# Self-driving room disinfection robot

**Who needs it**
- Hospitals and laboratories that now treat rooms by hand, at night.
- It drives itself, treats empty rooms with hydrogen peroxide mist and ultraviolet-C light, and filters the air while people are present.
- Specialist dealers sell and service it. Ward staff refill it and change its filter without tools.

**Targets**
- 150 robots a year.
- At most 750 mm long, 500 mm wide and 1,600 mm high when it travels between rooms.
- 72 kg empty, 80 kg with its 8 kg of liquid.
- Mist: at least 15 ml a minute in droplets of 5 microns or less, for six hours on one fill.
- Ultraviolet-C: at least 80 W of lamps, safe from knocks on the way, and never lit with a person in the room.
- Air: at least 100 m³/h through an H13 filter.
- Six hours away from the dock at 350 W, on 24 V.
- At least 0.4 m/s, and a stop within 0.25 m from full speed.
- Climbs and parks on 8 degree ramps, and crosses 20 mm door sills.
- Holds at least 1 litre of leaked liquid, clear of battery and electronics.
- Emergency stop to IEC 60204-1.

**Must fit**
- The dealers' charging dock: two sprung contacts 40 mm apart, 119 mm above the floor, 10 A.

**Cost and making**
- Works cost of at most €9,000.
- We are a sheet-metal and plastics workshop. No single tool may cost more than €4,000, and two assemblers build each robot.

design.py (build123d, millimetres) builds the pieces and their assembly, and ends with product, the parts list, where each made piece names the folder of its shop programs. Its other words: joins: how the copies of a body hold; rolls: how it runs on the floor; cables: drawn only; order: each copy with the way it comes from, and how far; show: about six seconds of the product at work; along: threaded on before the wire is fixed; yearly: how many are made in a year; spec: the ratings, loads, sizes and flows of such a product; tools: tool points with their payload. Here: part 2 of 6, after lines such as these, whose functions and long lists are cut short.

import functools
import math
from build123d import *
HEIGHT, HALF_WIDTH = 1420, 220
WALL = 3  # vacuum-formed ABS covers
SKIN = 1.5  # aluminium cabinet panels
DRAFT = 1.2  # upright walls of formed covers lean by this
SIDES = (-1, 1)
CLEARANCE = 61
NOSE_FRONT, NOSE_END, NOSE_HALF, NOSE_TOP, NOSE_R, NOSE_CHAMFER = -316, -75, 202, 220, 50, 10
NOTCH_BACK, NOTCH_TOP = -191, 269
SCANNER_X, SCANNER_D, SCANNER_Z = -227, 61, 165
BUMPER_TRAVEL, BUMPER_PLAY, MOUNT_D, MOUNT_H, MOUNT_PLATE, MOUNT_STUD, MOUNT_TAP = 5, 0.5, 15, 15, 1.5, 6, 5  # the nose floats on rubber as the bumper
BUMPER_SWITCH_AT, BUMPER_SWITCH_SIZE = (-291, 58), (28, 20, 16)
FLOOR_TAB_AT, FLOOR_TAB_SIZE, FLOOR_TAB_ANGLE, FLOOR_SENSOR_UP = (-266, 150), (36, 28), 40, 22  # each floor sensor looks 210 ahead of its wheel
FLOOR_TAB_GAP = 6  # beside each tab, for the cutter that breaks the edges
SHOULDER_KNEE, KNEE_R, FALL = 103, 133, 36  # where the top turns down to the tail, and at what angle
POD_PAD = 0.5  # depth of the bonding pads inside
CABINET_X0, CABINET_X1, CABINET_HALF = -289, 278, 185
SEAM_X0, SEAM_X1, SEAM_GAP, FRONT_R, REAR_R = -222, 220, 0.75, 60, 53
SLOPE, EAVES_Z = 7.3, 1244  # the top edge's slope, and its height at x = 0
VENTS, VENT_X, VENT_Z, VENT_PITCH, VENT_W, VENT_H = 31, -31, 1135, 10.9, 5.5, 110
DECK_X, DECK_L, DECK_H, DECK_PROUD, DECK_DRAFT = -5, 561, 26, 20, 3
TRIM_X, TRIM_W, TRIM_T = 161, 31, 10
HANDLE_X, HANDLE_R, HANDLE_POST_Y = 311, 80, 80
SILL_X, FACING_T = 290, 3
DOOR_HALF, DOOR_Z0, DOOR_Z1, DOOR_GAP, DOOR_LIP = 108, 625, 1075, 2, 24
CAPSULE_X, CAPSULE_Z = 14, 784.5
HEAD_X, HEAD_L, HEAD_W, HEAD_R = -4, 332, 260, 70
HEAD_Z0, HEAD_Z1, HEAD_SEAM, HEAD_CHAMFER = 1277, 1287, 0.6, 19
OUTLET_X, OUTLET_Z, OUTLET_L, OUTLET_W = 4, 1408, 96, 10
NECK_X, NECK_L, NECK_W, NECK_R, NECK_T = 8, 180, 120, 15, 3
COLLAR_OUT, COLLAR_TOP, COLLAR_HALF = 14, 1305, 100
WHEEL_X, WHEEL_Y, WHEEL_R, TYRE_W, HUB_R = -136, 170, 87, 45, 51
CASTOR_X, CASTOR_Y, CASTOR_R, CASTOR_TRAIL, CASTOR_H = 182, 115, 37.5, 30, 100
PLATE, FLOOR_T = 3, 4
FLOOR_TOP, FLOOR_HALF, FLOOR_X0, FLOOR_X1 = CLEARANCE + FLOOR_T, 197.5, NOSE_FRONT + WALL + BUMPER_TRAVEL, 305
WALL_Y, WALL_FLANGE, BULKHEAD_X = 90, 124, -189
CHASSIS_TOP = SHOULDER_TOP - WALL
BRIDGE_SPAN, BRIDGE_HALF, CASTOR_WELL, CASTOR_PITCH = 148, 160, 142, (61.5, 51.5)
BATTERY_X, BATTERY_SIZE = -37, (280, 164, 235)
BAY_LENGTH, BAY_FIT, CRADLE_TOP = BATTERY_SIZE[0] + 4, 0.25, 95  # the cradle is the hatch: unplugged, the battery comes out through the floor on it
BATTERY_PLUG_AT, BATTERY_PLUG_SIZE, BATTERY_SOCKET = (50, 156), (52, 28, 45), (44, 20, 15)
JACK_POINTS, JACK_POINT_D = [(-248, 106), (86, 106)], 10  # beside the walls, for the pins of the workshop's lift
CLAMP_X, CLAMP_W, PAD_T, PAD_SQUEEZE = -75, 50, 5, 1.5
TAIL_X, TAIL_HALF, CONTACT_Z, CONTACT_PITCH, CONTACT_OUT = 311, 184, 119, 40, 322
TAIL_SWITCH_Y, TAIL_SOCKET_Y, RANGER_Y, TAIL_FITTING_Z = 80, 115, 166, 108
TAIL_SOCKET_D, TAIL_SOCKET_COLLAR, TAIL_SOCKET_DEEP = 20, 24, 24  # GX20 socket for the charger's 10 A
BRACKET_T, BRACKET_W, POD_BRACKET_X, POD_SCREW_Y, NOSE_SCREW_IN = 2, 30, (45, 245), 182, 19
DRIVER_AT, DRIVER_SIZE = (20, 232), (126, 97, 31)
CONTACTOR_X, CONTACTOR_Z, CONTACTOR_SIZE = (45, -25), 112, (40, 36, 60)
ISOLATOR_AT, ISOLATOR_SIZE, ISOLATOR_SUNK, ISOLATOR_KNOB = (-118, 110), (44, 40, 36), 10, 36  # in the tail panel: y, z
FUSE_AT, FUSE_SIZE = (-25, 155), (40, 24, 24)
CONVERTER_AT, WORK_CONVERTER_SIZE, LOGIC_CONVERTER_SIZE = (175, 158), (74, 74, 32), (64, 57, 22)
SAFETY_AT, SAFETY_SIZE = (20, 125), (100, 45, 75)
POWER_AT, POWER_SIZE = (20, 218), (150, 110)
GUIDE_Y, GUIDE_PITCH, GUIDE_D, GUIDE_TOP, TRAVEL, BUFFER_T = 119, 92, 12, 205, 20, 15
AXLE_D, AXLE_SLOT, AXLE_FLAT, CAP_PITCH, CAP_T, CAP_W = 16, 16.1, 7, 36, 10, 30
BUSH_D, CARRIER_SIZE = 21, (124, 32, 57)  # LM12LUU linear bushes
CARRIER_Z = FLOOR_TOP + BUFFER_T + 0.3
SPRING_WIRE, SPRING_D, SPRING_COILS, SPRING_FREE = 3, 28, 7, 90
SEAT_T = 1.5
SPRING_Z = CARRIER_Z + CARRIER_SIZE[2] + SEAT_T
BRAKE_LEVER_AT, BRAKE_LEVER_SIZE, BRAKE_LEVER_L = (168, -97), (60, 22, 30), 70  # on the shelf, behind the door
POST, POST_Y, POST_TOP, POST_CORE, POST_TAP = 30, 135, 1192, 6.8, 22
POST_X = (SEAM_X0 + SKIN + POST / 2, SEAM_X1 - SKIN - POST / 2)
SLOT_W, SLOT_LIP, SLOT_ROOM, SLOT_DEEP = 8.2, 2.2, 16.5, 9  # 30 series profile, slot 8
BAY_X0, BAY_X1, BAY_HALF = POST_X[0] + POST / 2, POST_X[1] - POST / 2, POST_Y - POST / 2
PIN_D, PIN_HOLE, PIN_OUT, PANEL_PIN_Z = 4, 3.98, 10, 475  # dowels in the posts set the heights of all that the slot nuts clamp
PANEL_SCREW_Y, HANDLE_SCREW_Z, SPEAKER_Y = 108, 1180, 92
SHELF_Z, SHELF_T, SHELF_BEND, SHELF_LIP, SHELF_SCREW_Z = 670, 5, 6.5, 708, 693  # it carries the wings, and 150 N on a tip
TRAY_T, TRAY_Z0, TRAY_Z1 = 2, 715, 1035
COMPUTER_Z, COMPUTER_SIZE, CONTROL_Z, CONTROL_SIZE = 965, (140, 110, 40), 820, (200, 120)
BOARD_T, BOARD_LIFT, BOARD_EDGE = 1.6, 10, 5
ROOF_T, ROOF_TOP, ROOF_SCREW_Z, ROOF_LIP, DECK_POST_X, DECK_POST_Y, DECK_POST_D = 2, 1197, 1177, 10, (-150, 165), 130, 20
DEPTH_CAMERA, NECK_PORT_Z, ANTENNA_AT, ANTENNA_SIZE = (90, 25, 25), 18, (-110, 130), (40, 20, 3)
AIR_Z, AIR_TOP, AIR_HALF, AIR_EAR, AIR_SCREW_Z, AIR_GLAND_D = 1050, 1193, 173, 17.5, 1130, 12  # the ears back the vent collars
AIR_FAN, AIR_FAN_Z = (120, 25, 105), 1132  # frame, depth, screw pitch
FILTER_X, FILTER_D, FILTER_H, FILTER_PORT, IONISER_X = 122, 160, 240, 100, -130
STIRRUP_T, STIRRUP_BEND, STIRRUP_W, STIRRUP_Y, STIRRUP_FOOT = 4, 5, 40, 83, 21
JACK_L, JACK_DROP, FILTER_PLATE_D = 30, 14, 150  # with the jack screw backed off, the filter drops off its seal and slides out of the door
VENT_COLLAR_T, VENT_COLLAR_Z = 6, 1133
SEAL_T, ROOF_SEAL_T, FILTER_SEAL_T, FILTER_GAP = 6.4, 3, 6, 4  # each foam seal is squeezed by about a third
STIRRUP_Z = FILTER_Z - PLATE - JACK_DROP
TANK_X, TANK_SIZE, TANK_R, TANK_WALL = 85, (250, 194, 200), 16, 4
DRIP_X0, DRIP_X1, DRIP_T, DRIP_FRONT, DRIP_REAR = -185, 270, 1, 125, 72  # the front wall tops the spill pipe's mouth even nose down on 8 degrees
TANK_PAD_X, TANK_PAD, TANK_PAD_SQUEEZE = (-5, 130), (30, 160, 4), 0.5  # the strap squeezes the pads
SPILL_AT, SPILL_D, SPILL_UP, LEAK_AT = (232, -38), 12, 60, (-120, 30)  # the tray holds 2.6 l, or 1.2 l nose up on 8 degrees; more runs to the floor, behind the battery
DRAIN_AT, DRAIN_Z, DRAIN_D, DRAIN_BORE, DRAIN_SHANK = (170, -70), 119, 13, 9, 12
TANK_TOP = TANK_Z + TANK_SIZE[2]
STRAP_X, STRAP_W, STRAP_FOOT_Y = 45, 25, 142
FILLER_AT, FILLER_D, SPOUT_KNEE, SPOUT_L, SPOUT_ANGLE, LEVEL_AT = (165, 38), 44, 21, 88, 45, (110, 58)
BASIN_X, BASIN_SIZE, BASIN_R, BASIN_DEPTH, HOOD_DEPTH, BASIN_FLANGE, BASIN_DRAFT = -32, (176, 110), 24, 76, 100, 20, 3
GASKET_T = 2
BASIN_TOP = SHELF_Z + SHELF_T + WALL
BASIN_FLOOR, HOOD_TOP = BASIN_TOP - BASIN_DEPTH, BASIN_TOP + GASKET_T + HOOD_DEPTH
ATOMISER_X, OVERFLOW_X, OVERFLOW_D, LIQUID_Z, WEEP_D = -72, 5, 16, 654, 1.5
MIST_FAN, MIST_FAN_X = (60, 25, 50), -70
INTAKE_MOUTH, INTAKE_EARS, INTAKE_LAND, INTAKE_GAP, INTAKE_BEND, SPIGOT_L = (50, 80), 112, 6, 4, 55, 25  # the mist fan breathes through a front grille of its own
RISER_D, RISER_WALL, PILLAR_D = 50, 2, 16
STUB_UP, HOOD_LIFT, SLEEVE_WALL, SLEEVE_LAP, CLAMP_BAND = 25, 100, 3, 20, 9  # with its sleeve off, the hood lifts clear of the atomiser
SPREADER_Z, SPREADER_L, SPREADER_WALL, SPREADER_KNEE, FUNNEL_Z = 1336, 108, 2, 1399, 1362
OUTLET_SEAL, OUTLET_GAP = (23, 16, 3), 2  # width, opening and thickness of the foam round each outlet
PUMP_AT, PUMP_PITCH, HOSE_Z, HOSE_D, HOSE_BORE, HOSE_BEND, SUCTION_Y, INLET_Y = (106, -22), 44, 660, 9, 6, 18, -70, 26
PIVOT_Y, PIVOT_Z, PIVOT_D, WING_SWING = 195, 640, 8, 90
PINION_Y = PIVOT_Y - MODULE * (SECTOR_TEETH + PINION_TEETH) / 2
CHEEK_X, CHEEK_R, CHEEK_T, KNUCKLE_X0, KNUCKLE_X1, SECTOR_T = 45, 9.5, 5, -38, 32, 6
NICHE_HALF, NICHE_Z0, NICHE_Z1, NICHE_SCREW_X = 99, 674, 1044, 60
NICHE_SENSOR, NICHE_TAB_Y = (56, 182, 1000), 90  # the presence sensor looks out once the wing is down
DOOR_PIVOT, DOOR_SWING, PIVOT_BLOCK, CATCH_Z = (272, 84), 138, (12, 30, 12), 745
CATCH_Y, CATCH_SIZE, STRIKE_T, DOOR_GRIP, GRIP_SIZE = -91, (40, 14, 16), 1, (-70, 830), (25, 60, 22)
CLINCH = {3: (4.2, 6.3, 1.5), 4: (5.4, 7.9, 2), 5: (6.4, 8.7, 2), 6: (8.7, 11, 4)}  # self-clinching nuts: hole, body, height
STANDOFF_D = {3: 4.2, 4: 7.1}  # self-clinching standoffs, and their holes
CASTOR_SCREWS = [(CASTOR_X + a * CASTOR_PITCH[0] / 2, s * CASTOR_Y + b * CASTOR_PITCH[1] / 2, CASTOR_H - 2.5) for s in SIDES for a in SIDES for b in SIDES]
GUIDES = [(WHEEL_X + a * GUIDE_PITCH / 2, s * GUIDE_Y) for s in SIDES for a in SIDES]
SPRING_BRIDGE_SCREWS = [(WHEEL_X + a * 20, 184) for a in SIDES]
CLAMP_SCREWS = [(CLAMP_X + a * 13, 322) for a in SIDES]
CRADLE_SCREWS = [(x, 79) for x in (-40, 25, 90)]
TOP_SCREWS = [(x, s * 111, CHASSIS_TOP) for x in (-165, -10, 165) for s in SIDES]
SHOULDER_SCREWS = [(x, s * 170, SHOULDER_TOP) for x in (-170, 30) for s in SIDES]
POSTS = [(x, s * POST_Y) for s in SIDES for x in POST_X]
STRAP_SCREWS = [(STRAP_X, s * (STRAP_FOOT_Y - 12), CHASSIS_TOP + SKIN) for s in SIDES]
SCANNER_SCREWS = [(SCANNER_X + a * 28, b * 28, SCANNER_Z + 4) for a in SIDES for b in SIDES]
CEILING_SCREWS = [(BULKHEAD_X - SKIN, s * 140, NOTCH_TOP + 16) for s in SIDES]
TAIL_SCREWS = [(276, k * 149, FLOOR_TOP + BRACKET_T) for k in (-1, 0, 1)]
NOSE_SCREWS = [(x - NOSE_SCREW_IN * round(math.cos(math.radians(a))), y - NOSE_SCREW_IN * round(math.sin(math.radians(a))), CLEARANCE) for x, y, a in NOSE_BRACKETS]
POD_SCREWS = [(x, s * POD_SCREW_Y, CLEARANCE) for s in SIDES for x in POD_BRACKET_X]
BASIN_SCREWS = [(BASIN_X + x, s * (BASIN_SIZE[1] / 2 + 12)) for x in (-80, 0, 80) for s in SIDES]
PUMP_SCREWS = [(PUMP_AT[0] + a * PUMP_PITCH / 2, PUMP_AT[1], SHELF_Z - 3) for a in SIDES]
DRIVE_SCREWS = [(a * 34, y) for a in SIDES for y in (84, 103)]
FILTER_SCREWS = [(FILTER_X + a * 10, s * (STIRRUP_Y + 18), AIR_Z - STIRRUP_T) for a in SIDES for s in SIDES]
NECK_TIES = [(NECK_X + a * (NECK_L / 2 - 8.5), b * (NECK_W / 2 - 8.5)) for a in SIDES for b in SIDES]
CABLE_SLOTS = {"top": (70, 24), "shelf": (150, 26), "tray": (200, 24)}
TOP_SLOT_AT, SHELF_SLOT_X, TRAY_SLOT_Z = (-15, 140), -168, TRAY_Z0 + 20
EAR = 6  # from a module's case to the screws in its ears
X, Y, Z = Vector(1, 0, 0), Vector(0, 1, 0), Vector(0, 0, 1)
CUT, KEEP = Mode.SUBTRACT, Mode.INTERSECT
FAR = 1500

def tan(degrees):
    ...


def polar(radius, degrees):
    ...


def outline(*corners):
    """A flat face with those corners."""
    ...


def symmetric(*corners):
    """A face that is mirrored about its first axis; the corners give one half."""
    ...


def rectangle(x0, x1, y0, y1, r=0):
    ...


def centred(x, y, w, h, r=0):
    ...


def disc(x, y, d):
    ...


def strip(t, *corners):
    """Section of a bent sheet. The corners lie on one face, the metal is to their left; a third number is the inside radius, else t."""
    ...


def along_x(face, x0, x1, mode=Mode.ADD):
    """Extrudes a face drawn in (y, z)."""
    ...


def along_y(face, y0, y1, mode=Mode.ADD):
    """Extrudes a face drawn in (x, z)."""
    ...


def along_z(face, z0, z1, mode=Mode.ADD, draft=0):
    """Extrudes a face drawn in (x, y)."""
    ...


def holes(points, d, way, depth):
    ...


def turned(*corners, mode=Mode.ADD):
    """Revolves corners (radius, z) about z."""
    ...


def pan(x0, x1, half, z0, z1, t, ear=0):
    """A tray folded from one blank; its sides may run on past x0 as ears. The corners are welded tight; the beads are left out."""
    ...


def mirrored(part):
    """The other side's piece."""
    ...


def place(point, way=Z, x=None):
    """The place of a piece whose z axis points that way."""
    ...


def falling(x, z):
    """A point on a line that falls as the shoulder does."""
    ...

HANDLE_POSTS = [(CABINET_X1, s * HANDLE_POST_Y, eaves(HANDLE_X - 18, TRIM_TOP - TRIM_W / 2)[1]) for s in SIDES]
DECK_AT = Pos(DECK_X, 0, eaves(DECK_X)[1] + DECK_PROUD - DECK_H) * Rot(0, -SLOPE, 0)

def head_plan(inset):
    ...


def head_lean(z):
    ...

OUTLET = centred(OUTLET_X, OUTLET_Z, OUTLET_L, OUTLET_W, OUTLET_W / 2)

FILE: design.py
def make_neck():
    with BuildPart() as neck:
        along_z(centred(0, 0, NECK_L, NECK_W, NECK_R), 0, HEAD_Z0 - ROOF_TOP)
        along_z(centred(0, 0, NECK_L - 2 * NECK_T, NECK_W - 2 * NECK_T, NECK_R - NECK_T), 0, FAR, CUT)
        holes([(-NECK_L / 2, 0, NECK_PORT_Z)], 20, X, NECK_T)  # cable way
    return neck.part


def make_head_collar():
    """The blend between the head's tail and the deck."""
    rows = [(HEAD_Z0, COLLAR_OUT + 3), (HEAD_Z1 + 2, COLLAR_OUT - 1), (HEAD_Z1 + 8, COLLAR_OUT * 0.4), (COLLAR_TOP, 2.5)]
    with BuildPart() as collar:
        loft([Pos(out, 0, z) * head_plan(-0.1) for z, out in rows], ruled=True)
        along_z(head_plan(-0.4), 0, FAR, CUT)
        along_x(rectangle(-COLLAR_HALF, COLLAR_HALF, 0, FAR), 100, FAR, KEEP)
        split(bisect_by=Plane(DECK_AT).offset(DECK_H), keep=Keep.TOP)
    return collar.part


# ---------------------------------------------------------------- chassis

def board_holes(size):
    """One screw in each corner; a long board has two more in the middle."""
    corners = [(a * (size[0] / 2 - BOARD_EDGE), b * (size[1] / 2 - BOARD_EDGE)) for a in SIDES for b in SIDES]
    return corners + [(0, b * 23) for b in SIDES if size[0] > 150]


def ear_holes(size):
    """A module has one screw in each ear, or two if it is wide."""
    return [(a * (size[0] / 2 + EAR), y) for a in SIDES for y in ((0,) if size[1] < 60 else (12 - size[1] / 2, size[1] / 2 - 12))]


def cable_slot(name, grow=0):
    l, w = (v + 2 * grow for v in CABLE_SLOTS[name])
    return centred(0, 0, l, w, w / 2)


FLOOR_TABS = [Pos(FLOOR_TAB_AT[0], s * FLOOR_TAB_AT[1], CLEARANCE) * Rot(0, FLOOR_TAB_ANGLE, 0) for s in SIDES]
FLOOR_SENSORS = [tab * place((-FLOOR_SENSOR_UP, 0, 0), -Z, Y) for tab in FLOOR_TABS]


def make_floor_plate():
    wheel_notch = [(WHEEL_X - 93, FLOOR_HALF, 3), (WHEEL_X - 93, 135, 6), (WHEEL_X - 31, 135, 3), (WHEEL_X - 31, 100, 6)]
    wheel_notch += [(2 * WHEEL_X - x, y, r) for x, y, r in wheel_notch[::-1]]
    with BuildPart() as floor:
        along_z(symmetric((FLOOR_X0, FLOOR_HALF, 46), *wheel_notch, (FLOOR_X1, FLOOR_HALF, 36)), CLEARANCE, FLOOR_TOP)
        (long, wide), root = FLOOR_TAB_SIZE, FLOOR_TAB_AT[0] + 2 * FLOOR_T
        for tab, sensor in zip(FLOOR_TABS, FLOOR_SENSORS):  # turned up for the floor sensors
            (x, y, _), tip = tab.position, (tab * Pos(-long, 0, 0)).position
            along_z(centred(root - long, y, 2 * long, wide + 2 * FLOOR_TAB_GAP), 0, FAR, CUT)
            along_y(strip(FLOOR_T, (tip.X, tip.Z), (x, CLEARANCE), (root, CLEARANCE)), y - wide / 2, y + wide / 2)
            holes([sensor.position], 16.2, -Plane(sensor).z_dir, FLOOR_T)
        holes([(CASTOR_X, s * CASTOR_Y, CLEARANCE) for s in SIDES], CASTOR_WELL, Z, FLOOR_T)
        along_z(rectangle(125, 215, -32, 32, 12), 0, FAR, CUT)
        holes([(x, s * y, CLEARANCE) for x, y in JACK_POINTS for s in SIDES], JACK_POINT_D, Z, FLOOR_T)
        along_z(centred(BATTERY_X, 0, BAY_LENGTH, 2 * WALL_Y, 1), 0, FAR, CUT)
        holes([(x, y, CLEARANCE) for x, y in GUIDES], 6.6, Z, FLOOR_T)
        holes(TAIL_SCREWS, 4, -Z, 10)
        holes([(*SPILL_AT, CLEARANCE)], SPILL_D + 4, Z, FLOOR_T)
        with Locations(*[place(p, -Z) for p in NOSE_SCREWS + POD_SCREWS]):
            CounterSinkHole(4.5 / 2, 9.2 / 2, FLOOR_T, 90)
    return floor.part


def make_castor_bridge():
    x0, x1 = CASTOR_X - BRIDGE_SPAN / 2, CASTOR_X + BRIDGE_SPAN / 2
    with BuildPart() as bridge:
        along_y(strip(PLATE, (x0, FLOOR_TOP), (x0, CASTOR_H), (x1, CASTOR_H), (x1, FLOOR_TOP)), -BRIDGE_HALF, BRIDGE_HALF)
        holes(CASTOR_SCREWS, CLINCH[6][0], Z, 10)
        along_z(centred(CASTOR_X, 0, 124, 120, 15), 0, FAR, CUT)
    return bridge.part


def chassis_wall():
    """The right wall, before the holes for what it carries."""
    step, seat, knee = CASTOR_X - BRIDGE_SPAN / 2 - PLATE - 0.5, CASTOR_H + PLATE, CHASSIS_TOP - 20
    front, rear = BULKHEAD_X + PLATE, SEAM_X1 + 2
    with BuildPart() as wall:
        along_y(outline((SCANNER_X - 35, FLOOR_TOP), (step, FLOOR_TOP), (step, seat), (rear + 16, seat), (rear + 16, 200), (rear, 260), (rear, knee),
                        (front, knee), (front, 212, 3), (SCANNER_X - 35, 212, 8)), WALL_Y, WALL_Y + PLATE)
        along_x(strip(PLATE, (WALL_FLANGE, CHASSIS_TOP - PLATE), (WALL_Y, CHASSIS_TOP - PLATE), (WALL_Y, knee)), front, rear)
        for a in SIDES:  # arches over the castor nuts
            along_y(centred(CASTOR_X + a * CASTOR_PITCH[0] / 2, seat, 20, 30, 6), 0, FAR, CUT)
        for window in ((-245, -198, 85, 145), (-165, -107, 85, 155), (-172, -110, 228, 362), (-30, 70, 195, 265), (-45, 85, 295, 362), (116, 205, 212, 360)):
            along_y(rectangle(*window, 15), 0, FAR, CUT)
        holes([(x, WALL_Y, z) for x, z in SPRING_BRIDGE_SCREWS], CLINCH[6][0], Y, PLATE)
        holes([(x, WALL_Y, z) for x, z in CLAMP_SCREWS], 5.5, Y, PLATE)
        holes([(x, WALL_Y, z) for x, z in CRADLE_SCREWS], 4.5, Y, PLATE)
        holes([p for p in TOP_SCREWS if p[1] > 0], CLINCH[5][0], -Z, 2 * PLATE)
    return wall.part


POWER_BOARD = place((POWER_AT[0], WALL_Y + BOARD_LIFT, POWER_AT[1]), Y, -X)
LEFT_UNITS = [(place((x, -WALL_Y - PLATE, z), -Y, X), size) for (x, z), size in
              ((DRIVER_AT, DRIVER_SIZE), (CONVERTER_AT, WORK_CONVERTER_SIZE), (FUSE_AT, FUSE_SIZE), *[((x, CONTACTOR_Z), CONTACTOR_SIZE) for x in CONTACTOR_X])]
RIGHT_UNITS = [(place((x, WALL_Y + PLATE, z), Y, -X), size) for (x, z), size in ((SAFETY_AT, SAFETY_SIZE), (CONVERTER_AT, LOGIC_CONVERTER_SIZE))]
WHEEL_DRIVER, WORK_CONVERTER, DRIVE_FUSE, *CONTACTORS = (where for where, _ in LEFT_UNITS)
SAFETY_RELAY, LOGIC_CONVERTER = (where for where, _ in RIGHT_UNITS)
BATTERY_PLUG = place((BATTERY_PLUG_AT[0], -BATTERY_SIZE[1] / 2, BATTERY_PLUG_AT[1]), -Y, X)


def points_on(where, pattern, z=0):
    return [(where * Pos(*p[:2], z)).position for p in pattern]


def make_chassis_wall_right():
    with BuildPart() as wall:
        add(chassis_wall())
        holes(points_on(POWER_BOARD, board_holes(POWER_SIZE)), STANDOFF_D[3], -Y, BOARD_LIFT)
        holes([p for where, size in RIGHT_UNITS for p in points_on(where, ear_holes(size))], CLINCH[4][0], -Y, PLATE)
    return wall.part


def make_chassis_wall_left():
    with BuildPart() as wall:
        add(mirrored(chassis_wall()))
        holes([p for where, size in LEFT_UNITS for p in points_on(where, ear_holes(size))], CLINCH[4][0], Y, PLATE)
        along_y(centred(*BATTERY_PLUG_AT, BATTERY_PLUG_SIZE[0] + 8, BATTERY_PLUG_SIZE[1] + 8, 6), -FAR, 0, CUT)
    return wall.part


def make_bulkhead():
    top = CHASSIS_TOP - PLATE
    half = [(FLOOR_HALF - 1, NOSE_TOP + 2, 3), (FLOOR_HALF - 1, top - 36, 3), (180, top, 3)]
    with BuildPart() as bulkhead:
        along_x(outline(*half, *[(-y, z, r) for y, z, r in half[::-1]]), BULKHEAD_X, BULKHEAD_X + PLATE)
        for y0, y1 in ((-175, -105), (-75, 75), (105, 175)):
            along_x(rectangle(y0, y1, 306, 366, 12), -FAR, 0, CUT)
        holes(CEILING_SCREWS, 3, X, 10)
    return bulkhead.part


BUMPER_SWITCHES = [Pos(BUMPER_SWITCH_AT[0], s * BUMPER_SWITCH_AT[1], SCANNER_Z) * Rot(0, 0, 90) for s in SIDES]
BUMPER_SWITCH_SCREWS = [p for where in BUMPER_SWITCHES for p in points_on(where, ear_holes(BUMPER_SWITCH_SIZE), 2)]


def make_scanner_plate():
    with BuildPart() as plate:
        along_z(rectangle(BUMPER_SWITCH_AT[0] - 11, SCANNER_X + 35, -WALL_Y, WALL_Y, 2), SCANNER_Z - PLATE, SCANNER_Z)
        for window in (centred(SCANNER_X, 0, 40, 40, 10), *[centred(SCANNER_X - 10, s * 59, 66, 38, 10) for s in SIDES]):
            along_z(window, 0, FAR, CUT)
        holes(SCANNER_SCREWS, 3, -Z, 10)
        holes(BUMPER_SWITCH_SCREWS, 4, -Z, 10)
    return plate.part


def make_chassis_top():
    with BuildPart() as top:
        along_z(symmetric((-232, 180, 15), (48, 180, 6), (48, 153, 6), (SEAM_X1 + 2, 153, 4)), CHASSIS_TOP - PLATE, CHASSIS_TOP)
        bars = [x + a * (TANK_PAD[0] / 2 + 4) for x in TANK_PAD_X for a in SIDES]  # under the tank's pads
        windows = [rectangle(x0, x1, -82, 82, 15) for x0, x1 in zip((-175, *bars[1::2]), (*bars[::2], 195))]
        windows += [centred(-105, s * 147, 80, 38, 12) for s in SIDES]
        for window in (*windows, *[Pos(TOP_SLOT_AT[0], s * TOP_SLOT_AT[1]) * cable_slot("top") for s in SIDES]):
            along_z(window, 0, FAR, CUT)
        holes(TOP_SCREWS, 5.5, -Z, PLATE)
        holes(SHOULDER_SCREWS + STRAP_SCREWS, CLINCH[5][0], -Z, 10)
        holes([(x, y, CHASSIS_TOP) for x, y in POSTS], 9, -Z, PLATE)
    return top.part


def make_notch_ceiling():
    face = BULKHEAD_X
    with BuildPart() as ceiling:
        along_y(strip(SKIN, (-320, NOTCH_TOP), (face, NOTCH_TOP), (face, NOTCH_TOP + 26)), -FAR, FAR)
        along_z(rectangle(-307, 0, -199, 199, 42), 0, FAR, KEEP)
        holes([(SCANNER_X, 0, NOTCH_TOP)], SCANNER_D - 5, Z, SKIN)
        holes(CEILING_SCREWS, 3.4, X, SKIN)
    return ceiling.part


BATTERY_TOP = FLOOR_TOP + BATTERY_SIZE[2]


def make_battery_clamp():
    z, h = BATTERY_TOP + PAD_T - PAD_SQUEEZE, WALL_Y - BAY_FIT
    with BuildPart() as clamp:
        along_x(strip(PLATE, (-h, z + 30), (-h, z), (h, z), (h, z + 30)), CLAMP_X - CLAMP_W / 2, CLAMP_X + CLAMP_W / 2)
        holes([(x, -WALL_Y, z) for x, z in CLAMP_SCREWS], CLINCH[5][0], Y, 2 * WALL_Y)
    return clamp.part


def make_battery_cradle():
    h, half = WALL_Y - BAY_FIT, BAY_LENGTH / 2 - 1.5
    with BuildPart() as cradle:
        along_x(strip(FLOOR_T, (-h, CRADLE_TOP), (-h, CLEARANCE), (h, CLEARANCE), (h, CRADLE_TOP)), BATTERY_X - half, BATTERY_X + half)
        along_z(centred(BATTERY_X, 0, 236, 128, 20), 0, FAR, CUT)  # the battery's case is cooled from below
        holes([(x, -WALL_Y, z) for x, z in CRADLE_SCREWS], 4, Y, 2 * WALL_Y)
    return cradle.part


def make_battery_stop():
    x = BATTERY_X - BAY_LENGTH / 2
    with BuildPart() as stop:
        along_x(rectangle(-WALL_Y, WALL_Y, FLOOR_TOP, FLOOR_TOP + 30), x - PLATE, x)
    return stop.part


def make_battery_pad():
    with BuildPart() as pad:
        along_z(centred(0, 0, CLAMP_W - 4, BATTERY_SIZE[1] - 20, 4), 0, PAD_T)
    return pad.part


def make_nose_bracket():
    """It stands on a rubber mount. Its upright leg is bonded to the nose's wall, whose rim stands at x = 0."""
    lean = lambda z: -(z + FLOOR_T + MOUNT_H) * tan(DRAFT)
    with BuildPart() as bracket:
        along_y(strip(BRACKET_T, (-NOSE_SCREW_IN - 9, 0), (lean(0), 0), (lean(21), 21)), -BRACKET_W / 2, BRACKET_W / 2)
        holes([(-NOSE_SCREW_IN, 0, 0)], CLINCH[4][0], Z, BRACKET_T)
    return bracket.part


def make_pod_bracket():
    """Its upright leg is bonded to the pod's face."""
    out = HALF_WIDTH - WALL + POD_PAD - POD_SCREW_Y
    with BuildPart() as bracket:
        along_x(strip(BRACKET_T, (-9, 0), (13, 0), (out, 30), (out, 75)), -BRACKET_W / 2, BRACKET_W / 2)
        holes([(0, 0, 0)], CLINCH[4][0], Z, BRACKET_T)
    return bracket.part


CONTACTS = [(TAIL_X - BRACKET_T, s * CONTACT_PITCH / 2, CONTACT_Z) for s in SIDES]
CONTACT_SCREWS = [(TAIL_X, s * (CONTACT_PITCH / 2 + 24), CONTACT_Z) for s in SIDES]
TAIL_HOLES = [*[(TAIL_X, y, TAIL_FITTING_Z) for y in (TAIL_SWITCH_Y, -RANGER_Y, RANGER_Y)], (TAIL_X, DRAIN_AT[1], DRAIN_Z)]
TAIL_SOCKET = place((TAIL_X, TAIL_SOCKET_Y, TAIL_FITTING_Z), X, Y)
ISOLATOR = place((TAIL_X - ISOLATOR_SUNK, *ISOLATOR_AT), -X, Y)


def make_tail_panel():
    top = 138
    with BuildPart() as panel:
        along_y(strip(BRACKET_T, (266, FLOOR_TOP), (TAIL_X, FLOOR_TOP, 16), (TAIL_X, top), falling(TAIL_X - 16, top + TAIL_X * tan(FALL))), -TAIL_HALF, TAIL_HALF)
        holes(TAIL_SCREWS, 4.5, -Z, BRACKET_T)
        holes(CONTACTS, 18, X, BRACKET_T)
        holes(CONTACT_SCREWS, 4.5, -X, BRACKET_T)
        holes(TAIL_HOLES, 16.2, -X, BRACKET_T)
        holes([TAIL_SOCKET.position], TAIL_SOCKET_D + 0.2, -X, BRACKET_T)
        holes([ISOLATOR.position], ISOLATOR_KNOB + 2, X, ISOLATOR_SUNK)
        holes(points_on(ISOLATOR, ear_holes(ISOLATOR_SIZE)), STANDOFF_D[4], X, ISOLATOR_SUNK)
    return panel.part


CONTACT_BLOCK_T = 12


def make_contact_block():
    with BuildPart() as block:
        along_z(centred(0, 0, CONTACT_PITCH + 66, 24, 4), -CONTACT_BLOCK_T, 0)
        holes([(p[1], 0, 0) for p in CONTACTS], 6.2, -Z, CONTACT_BLOCK_T)
        holes([(p[1], 0, 0) for p in CONTACT_SCREWS], 4, -Z, CONTACT_BLOCK_T)
    return block.part


CONTACT_D, CONTACT_H, CONTACT_SHANK = 11, CONTACT_OUT - TAIL_X + BRACKET_T, 24


def make_charge_contact():
    with BuildPart() as contact:
        turned((0, CONTACT_H), (CONTACT_D / 2 - 1, CONTACT_H), (CONTACT_D / 2, CONTACT_H - 1), (CONTACT_D / 2, 0), (3, 0), (3, 0.8 - CONTACT_SHANK), (2.2, -CONTACT_SHANK), (0, -CONTACT_SHANK))
    return contact.part


# ---------------------------------------------------------------- suspension

AXLE_UP = WHEEL_R - CARRIER_Z
CARRIER_PROFILE = outline(*[(s * x, z, r) for s, half in ((1, 1), (-1, -1)) for x, z, r in
                            [(AXLE_SLOT / 2, AXLE_UP + AXLE_D / 2, AXLE_D / 2), (AXLE_SLOT / 2, 0, 0), (CARRIER_SIZE[0] / 2, 0, 0), (CARRIER_SIZE[0] / 2, CARRIER_SIZE[2], 0), (30, CARRIER_SIZE[2], 0), (30, 32, 9)][::half]])
CAP_TAP, CAP_L = 14, CAP_PITCH + 20
BUSH_SEAT = BUSH_D + 0.03  # room for retaining compound


def make_wheel_carrier():
    """The axle's flat stands 0.3 proud of the underside, so that the cap clamps it."""
    with BuildPart() as carrier:
        along_y(CARRIER_PROFILE, -CARRIER_SIZE[1] / 2, CARRIER_SIZE[1] / 2)
        with Locations(*[place((a * GUIDE_PITCH / 2, 0, 0), -Z) for a in SIDES]):
            CounterSinkHole(BUSH_SEAT / 2, BUSH_D / 2 + 0.5, CARRIER_SIZE[2], 90)
        holes([(a * CAP_PITCH / 2, 0, 0) for a in SIDES], 6, Z, CAP_TAP)
        holes([(a * CAP_PITCH / 2, 0, 0) for a in SIDES], 5, Z, CAP_TAP + 4)
    return carrier.part


def make_axle_cap():
    with BuildPart() as cap:
        along_z(centred(0, 0, CAP_L, CAP_W), -CAP_T, 0)
        holes([(a * CAP_PITCH / 2, 0, 0) for a in SIDES], 6.6, -Z, CAP_T)
    return cap.part


GUIDE_L, GUIDE_TAP = GUIDE_TOP - FLOOR_TOP, 14
GUIDE_GROUND = GUIDE_D - 0.03  # hard chrome brings it to g6


def make_guide_post():
    r = GUIDE_GROUND / 2
    with BuildPart() as post:
        turned((0, 0), (r - 0.8, 0), (r, 0.8), (r, GUIDE_L - 0.8), (r - 0.8, GUIDE_L), (0, GUIDE_L))
        for z, way in ((0, Z), (GUIDE_L, -Z)):
            holes([(0, 0, z)], 6, way, GUIDE_TAP)
            holes([(0, 0, z)], 5, way, GUIDE_TAP + 4)
    return post.part


def tube(d, bore, length):
    with BuildPart() as part:
        along_z(disc(0, 0, d), 0, length)
        holes([(0, 0, 0)], bore, Z, length)
    return part.part


def make_spring_seat():
    """Takes the spring and the bump stop off the bush, and into the carrier."""
    return tube(SPRING_D + 2, GUIDE_D + 0.6, SEAT_T)


def make_wheel_spring():
    return tube(SPRING_D, SPRING_D - 2 * SPRING_WIRE, GUIDE_TOP - SPRING_Z)


def make_spring_bridge():
    y = WALL_Y + PLATE
    with BuildPart() as bridge:
        along_x(strip(FLOOR_T, (GUIDE_Y + 16, GUIDE_TOP + FLOOR_T), (y, GUIDE_TOP + FLOOR_T), (y, 170)), -CARRIER_SIZE[0] / 2, CARRIER_SIZE[0] / 2)
        holes([(a * GUIDE_PITCH / 2, GUIDE_Y, GUIDE_TOP) for a in SIDES], 6.6, Z, FLOOR_T)
        holes([(x - WHEEL_X, y, z) for x, z in SPRING_BRIDGE_SCREWS], 6.6, Y, FLOOR_T)
    return bridge.part


# ---------------------------------------------------------------- frame

def post_section():
    h, corners = POST / 2, []
    floor = h - SLOT_DEEP
    slot = [(SLOT_W / 2, h), (SLOT_W / 2, h - SLOT_LIP), (SLOT_ROOM / 2, h - SLOT_LIP), (SLOT_ROOM / 2, SLOT_ROOM / 2 + 1.6), (floor - 1.6, floor)]
    side = [(h - 1, h), *slot, *[(-x, y) for x, y in slot[::-1]], (1 - h, h)]
    for _ in range(4):
        corners, side = corners + side, [(-y, x) for x, y in side]
    return corners


# Each dowel's height, and the way it stands out of the right rear post
POST_PINS = {"Panel pin": (PANEL_PIN_Z, X), "Shelf pin": (SHELF_Z - PIN_D / 2, -Y), "Air box pin": (AIR_Z - PIN_D / 2, -X), "Roof pin": (ROOF_SCREW_Z - ROOF_LIP - PIN_D / 2, X)}


def make_frame_post():
    with BuildPart() as post:
        along_z(outline(*post_section()), 0, POST_TOP - CHASSIS_TOP)
        holes([(0, 0, 0)], POST_CORE, Z, FAR)
        holes([(0, 0, 0)], 8, Z, POST_TAP)
        for z, way in POST_PINS.values():
            holes([Z * (z - CHASSIS_TOP) - way * (POST / 2)], PIN_HOLE, way, POST)
    return post.part


def both_capsules(points):
    """Points of the right lamp module, in the robot, on the left and on the right."""
    return [(CAPSULE_X + s * p[0], s * p[1], *p[2:]) for s in SIDES for p in points]


NICHE_SCREWS = [(a * NICHE_SCREW_X, BAY_HALF - SHELF_T, SHELF_SCREW_Z) for a in SIDES]
BRAKE_LEVER = Pos(*BRAKE_LEVER_AT, SHELF_Z + SHELF_T)

def make_mist_shelf():
    h = BAY_HALF
    with BuildPart() as shelf:
        along_x(strip(SHELF_T, (-h, SHELF_LIP), (-h, SHELF_Z, SHELF_BEND), (h, SHELF_Z, SHELF_BEND), (h, SHELF_LIP)), BAY_X0 - POST, BAY_X1 + POST)
        along_z(centred(BASIN_X, 0, BASIN_SIZE[0] + 7, BASIN_SIZE[1] + 7, BASIN_R + 3.5), 0, FAR, CUT)
        along_z(rectangle(FILLER_AT[0] - 25, 300, -85, 85, 15), 0, FAR, CUT)  # room to fill the tank
        along_z(Pos(SHELF_SLOT_X, 0) * Rot(0, 0, 90) * cable_slot("shelf"), 0, FAR, CUT)
        holes([(*PUMP_AT, SHELF_Z)], 30, Z, SHELF_T)
        holes(PUMP_SCREWS, CLINCH[3][0], Z, 10)
        holes([(x, y, SHELF_Z) for x, y in BASIN_SCREWS] + points_on(BRAKE_LEVER, ear_holes(BRAKE_LEVER_SIZE), -SHELF_T), CLINCH[4][0], Z, SHELF_T)
        holes([(x, y, SHELF_Z) for x, y in both_capsules(DRIVE_SCREWS)], 5.5, Z, SHELF_T)
        holes([(x, -h, SHELF_SCREW_Z) for x in POST_X], 5.5, Y, 2 * h)
        holes([(CAPSULE_X + x, -h, z) for x, _, z in NICHE_SCREWS], 4.5, Y, 2 * h)
    return shelf.part


CONTROL_BOARD = place((BAY_X0 + TRAY_T - BOARD_LIFT, 0, CONTROL_Z), -X, -Y)
COMPUTER = place((BAY_X0, -20, COMPUTER_Z), -X, -Y)
SPEAKER, SPEAKER_SIZE = place((CABINET_X0 + SKIN, -SPEAKER_Y, COMPUTER_Z), X, Z), (86, 56, 20)  # it shuts its grille
INTAKE, INTAKE_SCREWS = place((BAY_X0, SPEAKER_Y, COMPUTER_Z), -X, -Y), [(0, a * INTAKE_EARS / 2) for a in SIDES]
TRAY_SCREWS = [(BAY_X0 + TRAY_T, s * POST_Y, z) for s in SIDES for z in (TRAY_Z0 + 20, TRAY_Z1 - 20)]


def make_board_tray():
    with BuildPart() as tray:
        along_x(rectangle(-POST_Y - POST / 2, POST_Y + POST / 2, TRAY_Z0, TRAY_Z1, 6), BAY_X0, BAY_X0 + TRAY_T)
        along_x(Pos(0, TRAY_SLOT_Z) * cable_slot("tray"), -FAR, 0, CUT)
        holes(TRAY_SCREWS, 5.5, -X, TRAY_T)
        holes(points_on(CONTROL_BOARD, board_holes(CONTROL_SIZE)), STANDOFF_D[3], X, BOARD_LIFT)
        holes(points_on(COMPUTER, ear_holes(COMPUTER_SIZE)) + points_on(INTAKE, INTAKE_SCREWS), CLINCH[4][0], X, TRAY_T)
        holes([INTAKE.position], RISER_D + 1, X, TRAY_T)
    return tray.part


def bare_board(size):
    with BuildPart() as board:
        along_z(centred(0, 0, *size), 0, BOARD_T)
        holes([(x, y, 0) for x, y in board_holes(size)], 3.2, Z, BOARD_T)
    return board.part


def make_power_board():
    return bare_board(POWER_SIZE)


def make_control_board():
    return bare_board(CONTROL_SIZE)


ROOF_SCREWS = [(x + a * (POST / 2 + ROOF_T), s * POST_Y, ROOF_SCREW_Z) for x, a in zip(POST_X, SIDES) for s in SIDES]
BRACKET_SCREWS = [(ROOF_SCREWS[-1][0], s * HANDLE_POST_Y, HANDLE_SCREW_Z) for s in SIDES]
DECK_POSTS = [(x, s * DECK_POST_Y) for x in DECK_POST_X for s in SIDES]


def make_roof():
    x0, x1, low, h = ROOF_SCREWS[0][0], ROOF_SCREWS[-1][0], ROOF_SCREW_Z - ROOF_LIP, POST_Y + POST / 2
    with BuildPart() as roof:
        along_y(strip(ROOF_T, (x1, low), (x1, ROOF_TOP), (x0, ROOF_TOP), (x0, low)), -h, h)
        along_z(rectangle(BAY_X0, BAY_X1, 0.5 - AIR_HALF, AIR_HALF - 0.5, 4), ROOF_TOP - ROOF_T, ROOF_TOP)
        holes(ROOF_SCREWS[:2], 5.5, X, x1 - x0)
        holes(BRACKET_SCREWS, CLINCH[5][0], -X, ROOF_T)
        holes([(x, y, ROOF_TOP) for x, y in NECK_TIES + DECK_POSTS], 5.5, -Z, ROOF_T)
        holes([(NECK_X, 0, ROOF_TOP)], RISER_D + 2, -Z, ROOF_T)
    return roof.part


def panel_bracket(seam, end, screw):
    """Drawn for the right side; it sits under a side panel's screw, and carries the front or the rear panel."""
    way = 1 if end > seam else -1
    face, web = end - way * (SKIN + BRACKET_T), POST_Y - 13
    corners = (face, PANEL_SCREW_Y - 12), (face, web), (seam, web), (seam, POST_Y + 12)
    with BuildPart() as bracket:
        along_z(strip(BRACKET_T, *corners[::-way]), -12, 12)
        holes([(face, PANEL_SCREW_Y, 0)], CLINCH[screw][0], X * way, BRACKET_T)
        holes([(seam, POST_Y, 0)], 5.5, X * way, BRACKET_T)
    return bracket.part


def make_panel_bracket():
    return panel_bracket(SEAM_X0, CABINET_X0, 3)


def make_rear_bracket():
    return panel_bracket(SEAM_X1, CABINET_X1, 4)


def make_handle_bracket():
    """Leads a push or pull on the handle past the thin surround, into the roof."""
    face, foot, web = CABINET_X1 - SKIN - PLATE, BRACKET_SCREWS[0][0], ROOF_TOP + 1
    with BuildPart() as bracket:
        along_y(strip(PLATE, (face, HANDLE_POSTS[0][2] + 12), (face, web), (foot, web), (foot, HANDLE_SCREW_Z - 12)), -HANDLE_POST_Y - 20, HANDLE_POST_Y + 20)
        holes(HANDLE_POSTS, CLINCH[6][0], -X, SKIN + PLATE)
        holes(BRACKET_SCREWS, 5.5, X, PLATE)
    return bracket.part


INSERT_D, INSERT_DEEP = 6, 22  # heat-set M5 insert and its hole


def deck_post_height(x):
    under = Plane(DECK_AT).offset(DECK_H - WALL)
    return under.origin.Z + (x - under.origin.X) * tan(SLOPE) - ROOF_TOP


def deck_post(x):
    with BuildPart() as post:
        along_z(disc(0, 0, DECK_POST_D), 0, 120)
        split(bisect_by=Plane(Pos(0, 0, deck_post_height(x)) * Rot(0, -SLOPE, 0)), keep=Keep.BOTTOM)
        holes([(0, 0, 0)], INSERT_D, Z, INSERT_DEEP)
    return post.part


def make_deck_post_front():
    return deck_post(DECK_POST_X[0])


def make_deck_post_rear():
    return deck_post(DECK_POST_X[1])


PILLAR_L = HEIGHT - HEAD_Z0 - 2 * WALL


def make_head_pillar():
    return tube_end(PILLAR_D, PILLAR_L, INSERT_D, INSERT_DEEP)


def tube_end(d, length, bore, depth):
    """A rod with a blind hole in its foot."""
    with BuildPart() as rod:
        along_z(disc(0, 0, d), 0, length)
        holes([(0, 0, 0)], bore, Z, depth)
    return rod.part


HANDLE_POST_L, HANDLE_POST_D = HANDLE_X - TRIM_T - CABINET_X1, 20


def make_handle_post():
    return tube(HANDLE_POST_D, 6.6, HANDLE_POST_L)


# ---------------------------------------------------------------- door

DOOR_FACE = CABINET_X1 + FACING_T
DOOR_LOW, DOOR_HIGH, DOOR_EDGE = DOOR_Z0 + DOOR_GAP, DOOR_Z1 - DOOR_GAP, DOOR_HALF - DOOR_GAP


def make_rear_door():
    with BuildPart() as door:
        along_y(strip(SKIN, (DOOR_FACE - DOOR_LIP, DOOR_LOW), (DOOR_FACE, DOOR_LOW), (DOOR_FACE, DOOR_HIGH), (DOOR_FACE - DOOR_LIP, DOOR_HIGH)), 5 - DOOR_EDGE, DOOR_EDGE)
        along_z(strip(SKIN, (DOOR_FACE - 12, -DOOR_EDGE), (DOOR_FACE, -DOOR_EDGE), (DOOR_FACE, 6 - DOOR_EDGE)), DOOR_LOW + 6, DOOR_HIGH - 6)
        holes([(*DOOR_PIVOT, DOOR_LOW)], 4.3, Z, FAR)
        with BuildSketch(Plane.YZ.offset(DOOR_FACE)):  # air intake, and the opening for the pull
            with Locations((0, 962)), GridLocations(88, 12, 2, 14):
                SlotOverall(76, 6)
            with Locations(DOOR_GRIP):
                RectangleRounded(GRIP_SIZE[0] + 4.4, GRIP_SIZE[1] + 4.4, 8.2)
        extrude(amount=-SKIN, mode=CUT)
    return door.part


def make_door_pivot_block():
    """Welded to the surround, whose inner face lies at x = 4.5; the pin's axis is z."""
    deep, wide, high = PIVOT_BLOCK
    out = CABINET_X1 - SKIN - DOOR_PIVOT[0]
    with BuildPart() as block:
        along_z(rectangle(out - deep, out, -wide / 2, wide / 2), 0, high)
        holes([(0, 0, 0)], PIN_HOLE, Z, high)
    return block.part


CATCH = place((DOOR_FACE - SKIN - STRIKE_T - CATCH_SIZE[2], CATCH_Y, CATCH_Z), X, Z)


def make_catch_bracket():
    """Welded to the surround; it reaches round the door's lip."""
    wall, seat, web = CABINET_X1 - SKIN, CATCH.position.X, -DOOR_HALF - 4
    with BuildPart() as bracket:
        along_z(strip(SKIN, (wall, web - 19), (wall, web), (seat, web), (seat, CATCH_Y + 9)), CATCH_Z - 35, CATCH_Z + 35)
        holes(points_on(CATCH, ear_holes(CATCH_SIZE)), CLINCH[4][0], -X, SKIN)
    return bracket.part


# ---------------------------------------------------------------- air purifier

AIR_FANS = [place((VENT_X, s * (AIR_HALF - SKIN), AIR_FAN_Z), -Y * s, X) for s in SIDES]
IONISER, IONISER_SIZE = place((IONISER_X, 0, AIR_Z + SKIN), Z, Y), (46, 28, 22)
AIR_SCREWS = [(x, s * POST_Y, AIR_SCREW_Z) for x in (BAY_X0 + SKIN, BAY_X1 - SKIN) for s in SIDES]
AIR_GLAND = (BAY_X0, 0, AIR_Z + 45)
FILTER_WINDOW = disc(FILTER_X, 0, FILTER_PORT)
AIR_GLAND_WAYS = [polar(2.6, a) for a in (30, 150, 270)]  # left fan, right fan, ioniser


def square(pitch):
    return [(a * pitch / 2, b * pitch / 2) for a in SIDES for b in SIDES]


def make_air_box():
    h = AIR_HALF
    with BuildPart() as box:
        pan(BAY_X0, BAY_X1, h, AIR_Z, AIR_TOP, SKIN, AIR_EAR)
        along_z(FILTER_WINDOW, 0, AIR_Z + SKIN, CUT)
        holes([(NECK_X, 0, AIR_Z)], RISER_D + 6, Z, SKIN)
        holes([(VENT_X, -h, AIR_FAN_Z)], AIR_FAN[0] - 4, Y, 2 * h)
        holes(points_on(AIR_FANS[0], square(AIR_FAN[2]), -SKIN), 5.2, Y, 2 * h)
        holes([(BAY_X0, y, z) for _, y, z in AIR_SCREWS[:2]], 5.5, X, BAY_X1 - BAY_X0)
        holes([AIR_GLAND], AIR_GLAND_D, X, SKIN)
        holes(FILTER_SCREWS + both_capsules([(0, NICHE_TAB_Y, AIR_Z - SKIN)]) + points_on(IONISER, ear_holes(IONISER_SIZE), -2 * SKIN), CLINCH[4][0], Z, STIRRUP_T + SKIN)
    return box.part


def make_filter_holder():
    """A stirrup of flat bar; the thumb screw in its floor lifts plate and filter, and has 12 mm of thread to spare."""
    leg, t = STIRRUP_Y + STIRRUP_T, STIRRUP_T
    half = [(leg, STIRRUP_Z - t, STIRRUP_BEND), (leg, AIR_Z - t, STIRRUP_BEND), (leg + STIRRUP_FOOT, AIR_Z - t, 0)]
    with BuildPart() as holder:
        along_x(strip(t, *[(-y, z, r) for y, z, r in half[::-1]], *half), FILTER_X - STIRRUP_W / 2, FILTER_X + STIRRUP_W / 2)
        holes([(FILTER_X, 0, STIRRUP_Z)], CLINCH[6][0], -Z, t)
        holes(FILTER_SCREWS, 4.5, Z, t)
    return holder.part


def make_filter_plate():
    """Spreads the jack screw's push over the filter's foot; its forks slide on the stirrup's legs."""
    with BuildPart() as plate:
        along_z(disc(0, 0, FILTER_PLATE_D), 0, PLATE)
        along_z(centred(0, 0, STIRRUP_W + 16, 2 * (STIRRUP_Y + STIRRUP_T + 2), 3), 0, PLATE)
        for s in SIDES:
            along_z(centred(0, s * (STIRRUP_Y + 9.5), STIRRUP_W + 1, 20, 0.5), 0, PLATE, CUT)
    return plate.part


def make_filter_stop():
    """The filter's head comes up against it when the seal is squeezed by a third."""
    with BuildPart() as stop:
        along_z(disc(0, 0, FILTER_D), 0, FILTER_GAP)
        along_z(disc(0, 0, FILTER_D - 24), 0, FILTER_GAP, CUT)
    return stop.part


def make_filter_seal():
    with BuildPart() as seal:
        along_z(disc(FILTER_X, 0, FILTER_PORT + 24), AIR_Z - FILTER_SEAL_T, AIR_Z)
        along_z(FILTER_WINDOW, 0, FAR, CUT)
    return seal.part


def make_roof_seal():
    """Shuts the air box's rim, and closes round the riser."""
    top = ROOF_TOP - ROOF_T
    with BuildPart() as seal:
        along_z(rectangle(BAY_X0, BAY_X1, -AIR_HALF, AIR_HALF, 1), top - ROOF_SEAL_T, top)
        holes([(x, y, top) for x, y in NECK_TIES + DECK_POSTS], 12, -Z, ROOF_SEAL_T)
        holes([(NECK_X, 0, top)], RISER_D - 0.5, -Z, ROOF_SEAL_T)
    return seal.part


def vent_frame(t):
    """Round the slots of a side panel, with room for the heads of the fan's screws."""
    w, h = (VENTS - 1) * VENT_PITCH + VENT_W + 3, VENT_H + 4
    with BuildPart() as frame:
        along_z(centred(0, 0, w + 14, h + 14, 6), 0, t)
        along_z(centred(0, 0, w, h, 3), 0, t, CUT)
        holes([(x, y, 0) for x, y in square(AIR_FAN[2] + 2)], 11, Z, t)
    return frame.part


def make_vent_collar():
    return vent_frame(VENT_COLLAR_T)


def make_vent_seal():
    return vent_frame(SEAL_T)


# ---------------------------------------------------------------- fogger

TANK_PORTS = [(*FILLER_AT, FILLER_D), (OVERFLOW_X, 0, OVERFLOW_D + 4), (PUMP_AT[0], SUCTION_Y, HOSE_D + 4), (*LEVEL_AT, 24)]


def tank_body(inset=0):
    l, w, h = (v - 2 * inset for v in TANK_SIZE)
    with BuildPart() as body:
        along_z(centred(0, 0, l, w), inset, inset + h)
        fillet(body.edges(), TANK_R - inset)
    return body.part


def make_tank():
    with BuildPart() as tank:
        add(tank_body())
        add(tank_body(TANK_WALL), mode=CUT)
        for x, y, d in TANK_PORTS:
            holes([(x - TANK_X, y, TANK_SIZE[2])], d, -Z, 2 * TANK_WALL)
        holes([(DRAIN_AT[0] - TANK_X, DRAIN_AT[1], 0)], DRAIN_SHANK, Z, TANK_WALL)
    return tank.part


def make_drip_tray():
    """It lies under all that is wet, from the atomiser's gland to the filler's mouth, and roofs the battery."""
    with BuildPart() as tray:
        pan(DRIP_X0, DRIP_X1, TANK_SIZE[1] / 2 + 2.5, 0, DRIP_FRONT, DRIP_T)
        along_y(outline((DRIP_X0 - 1, DRIP_FRONT), (DRIP_X1 + 1, DRIP_REAR), (DRIP_X1 + 1, FAR), (DRIP_X0 - 1, FAR)), -FAR, FAR, CUT)
        holes([(*SPILL_AT, 0)], SPILL_D, Z, DRIP_T)
        holes([(*DRAIN_AT, 0)], DRAIN_SHANK + 4, Z, DRIP_T)
    return tray.part


SPILL_L = CHASSIS_TOP + DRIP_T + SPILL_UP - CLEARANCE


def make_spill_pipe():
    return tube(SPILL_D, SPILL_D - 2, SPILL_L)


def make_tank_pad():
    with BuildPart() as pad:
        along_z(centred(0, 0, *TANK_PAD[:2], 4), 0, TANK_PAD[2] + TANK_PAD_SQUEEZE)
    return pad.part


def make_tank_strap():
    y, top = TANK_SIZE[1] / 2 + 3, TANK_TOP - CHASSIS_TOP
    with BuildPart() as strap:
        along_x(strip(SKIN, (-STRAP_FOOT_Y, 0), (-y, 0), (-y, top), (y, top), (y, 0), (STRAP_FOOT_Y, 0)), -STRAP_W / 2, STRAP_W / 2)
        holes([(0, p[1], 0) for p in STRAP_SCREWS], 5.5, Z, SKIN)
    return strap.part


HOSE_GRIP = HOSE_D - 0.6  # the basin's wall squeezes the feed hose
BASIN_RIM = centred(0, 0, BASIN_SIZE[0] + 2 * BASIN_FLANGE, BASIN_SIZE[1] + 2 * BASIN_FLANGE)
BASIN_HOLES = [(x - BASIN_X, y) for x, y in BASIN_SCREWS]


def tub_body(depth, inset=0, flange=BASIN_FLANGE):
    """A flanged tub as a solid: the sealing face lies on z = 0, the floor at z = depth."""
    (l, w), root = BASIN_SIZE, WALL - inset
    i = inset + (root - WALL) * tan(BASIN_DRAFT)
    with BuildPart() as body:
        along_z(centred(0, 0, l + 2 * flange, w + 2 * flange), -10, root)
        along_z(centred(0, 0, l - 2 * i, w - 2 * i, BASIN_R - i), root, depth - inset, draft=BASIN_DRAFT)
        fillet(body.edges().group_by(Axis.Z)[-1], 12 - inset)
        fillet([e for e in body.edges().filter_by_position(Axis.Z, root - 0.01, root + 0.01) if abs(e.center().X) < l / 2 + 1 and abs(e.center().Y) < w / 2 + 1], 3 + inset)
    return body.part


def tub(depth):
    with BuildPart() as shell:
        add(tub_body(depth))
        add(tub_body(depth, WALL, BASIN_FLANGE + 5), mode=CUT)
        holes([(x, y, 0) for x, y in BASIN_HOLES], 4.5, Z, WALL)
    return shell.part


def make_mist_basin():
    """Drawn floor up, as it is formed."""
    with BuildPart() as basin:
        add(tub(BASIN_DEPTH))
        holes([(ATOMISER_X - BASIN_X, 0, BASIN_DEPTH)], 12.5, -Z, WALL)
        holes([(OVERFLOW_X - BASIN_X, 0, BASIN_DEPTH)], OVERFLOW_D, -Z, WALL)
        holes([(BASIN_SIZE[0] / 2 + 1, -INLET_Y, BASIN_TOP - HOSE_Z)], HOSE_GRIP, -X, 10)
    return basin.part


def make_mist_hood():
    with BuildPart() as hood:
        add(tub(HOOD_DEPTH))
        holes([(x - BASIN_X, 0, HOOD_DEPTH) for x in (NECK_X, MIST_FAN_X)], RISER_D, -Z, WALL)
        holes([(MIST_FAN_X - BASIN_X + x, y, HOOD_DEPTH) for x, y in square(MIST_FAN[2])], 4.5, -Z, WALL)
    return hood.part


def make_basin_gasket():
    with BuildPart() as gasket:
        along_z(BASIN_RIM, -0.2, GASKET_T + 0.3)
        along_z(centred(0, 0, BASIN_SIZE[0] + 6, BASIN_SIZE[1] + 6, BASIN_R + 3), -1, 5, CUT)
        holes([(x, y, -1) for x, y in BASIN_HOLES], 4.5, Z, 6)
    return gasket.part


def make_atomiser_seal():
    with BuildPart() as seal:
        along_z(disc(0, 0, 30), -0.2, GASKET_T + 0.3)
        holes([(0, 0, -1)], 12, Z, 6)
    return seal.part


def make_splash_baffle():
    """Hangs under the mist fan, and keeps the fountain out of it."""
    x, h = -MIST_FAN[2] / 2, MIST_FAN[2] / 2 + 6
    with BuildPart() as baffle:
        along_y(strip(DRIP_T, (x - 6, -DRIP_T), (x + 9, -DRIP_T), (x + 9, -24), (-x + 10, -24)), -h, h)
        holes([(x, s * MIST_FAN[2] / 2, 0) for s in SIDES], 4.5, -Z, DRIP_T)
    return baffle.part


INTAKE_L = BAY_X0 - CABINET_X0 - SKIN - INTAKE_GAP


def intake_body(inset=0):
    w, h = (v - 2 * inset for v in INTAKE_MOUTH)
    with BuildPart() as body:
        along_z(disc(0, 0, RISER_D - 2 * inset), -TRAY_T - SPIGOT_L, inset)
        loft([Pos(0, 0, inset) * centred(0, 0, w, w, 6 - inset), Pos(0, 0, INTAKE_L) * centred(0, 0, w, h, 6 - inset)], ruled=True)
    return body.part


def intake_land(t):
    w, h = INTAKE_MOUTH
    with BuildPart() as land:
        along_z(centred(0, 0, w + 2 * INTAKE_LAND, h + 2 * INTAKE_LAND, 6 + INTAKE_LAND), 0, t)
        along_z(centred(0, 0, w - 2 * RISER_WALL, h - 2 * RISER_WALL, 6 - RISER_WALL), 0, t, CUT)
    return land.part


def make_mist_intake():
    """Leads the room's air past the electronics, from the grille through the board tray, on which it stands at z = 0."""
    with BuildPart() as intake:
        add(intake_body())
        along_z(centred(0, 0, INTAKE_MOUTH[0], INTAKE_EARS + 14, 6), 0, 2)
        add(intake_body(RISER_WALL), mode=CUT)
        with Locations((0, 0, INTAKE_L - 2 * RISER_WALL)):
            add(intake_land(2 * RISER_WALL))
        holes([(x, y, 0) for x, y in INTAKE_SCREWS], 4.5, Z, 2)
    return intake.part


def make_intake_seal():
    return intake_land(FILTER_SEAL_T)


def make_fan_inlet():
    side, _, pitch = MIST_FAN
    with BuildPart() as inlet:
        along_z(centred(0, 0, side, side, 4), 0, WALL)
        along_z(disc(0, 0, RISER_D), 0, WALL + SPIGOT_L)
        turned((0, 0), (side / 2 - 3, 0), (RISER_D / 2 - RISER_WALL, 1.5), (RISER_D / 2 - RISER_WALL, WALL + SPIGOT_L), (0, WALL + SPIGOT_L), mode=CUT)
        holes([(x, y, 0) for x, y in square(pitch)], 4.5, Z, WALL)
    return inlet.part


STUB_Z0, STUB_Z1, OVERFLOW_Z0 = HOOD_TOP - 8, HOOD_TOP + STUB_UP, TANK_TOP - 25
RISER_Z0, RISER_Z1 = STUB_Z1 + HOOD_LIFT, SPREADER_Z
SLEEVES = [(STUB_Z1 - SLEEVE_LAP, RISER_Z0 + SLEEVE_LAP), (RISER_Z1 - SLEEVE_LAP, SPREADER_Z + SLEEVE_LAP)]
WEEP_AT = (OVERFLOW_D / 2, 0, BASIN_FLOOR + WALL + WEEP_D - OVERFLOW_Z0)


def make_mist_stub():
    return tube(RISER_D, RISER_D - 2 * RISER_WALL, STUB_Z1 - STUB_Z0)


def make_mist_riser():
    return tube(RISER_D, RISER_D - 2 * RISER_WALL, RISER_Z1 - RISER_Z0)


def make_overflow_pipe():
    """Its rim sets the depth. The pump outruns its weep hole, through which the basin empties into the tank after a run."""
    with BuildPart() as pipe:
        add(tube(OVERFLOW_D, OVERFLOW_D - 2 * RISER_WALL, LIQUID_Z - OVERFLOW_Z0))
        holes([WEEP_AT], WEEP_D, -X, OVERFLOW_D / 2)
    return pipe.part


CEILING_Z, CHAMFER_LEAN = HEIGHT - WALL, 45 - DRAFT / 2
CEILING_Y = HEAD_W / 2 - WALL - head_lean(CEILING_Z) - HEAD_CHAMFER + WALL * (2 - math.sqrt(2))


def under_chamfer(z, down=0):
    """The half width inside the head's chamfer at that height, or of a plane so far under it."""
    return CEILING_Y + (CEILING_Z - z) / tan(CHAMFER_LEAN) - down / math.sin(math.radians(CHAMFER_LEAN))


def spreader_body(inset=0):
    knee, top, length = SPREADER_KNEE + 0.4 * inset, CEILING_Z - inset, SPREADER_L - 2 * inset
    rows = [centred(NECK_X, 0, 30, 30), *[centred(OUTLET_X, 0, length, 2 * under_chamfer(z, OUTLET_GAP + inset)) for z in (knee, top)]]
    with BuildPart() as body:
        loft([Plane.XY.offset(z) * row for z, row in zip((FUNNEL_Z + 1.4 * inset, knee, top), rows)], ruled=True)
        along_z(disc(NECK_X, 0, RISER_D - 2 * inset), SPREADER_Z, FUNNEL_Z + 18 + inset)
    return body.part


def make_mist_spreader():
    """A closed funnel from the riser to both outlets; what condenses in it runs back to the basin."""
    with BuildPart() as spreader:
        add(spreader_body())
        add(spreader_body(SPREADER_WALL), mode=CUT)
        along_y(OUTLET, -FAR, FAR, CUT)
    return spreader.part


def make_outlet_seal():
    wide, opening, t = OUTLET_SEAL
    with BuildPart() as seal:
        along_z(centred(0, 0, SPREADER_L, wide, 3), 0, t)
        along_z(centred(0, 0, OUTLET_L + 1, opening, 5), 0, t, CUT)
    return seal.part


# ---------------------------------------------------------------- lamp module, drawn for the right side

WORM_MOTOR = place((CHEEK_X + CHEEK_T, PINION_Y, PIVOT_Z), -X, Z)
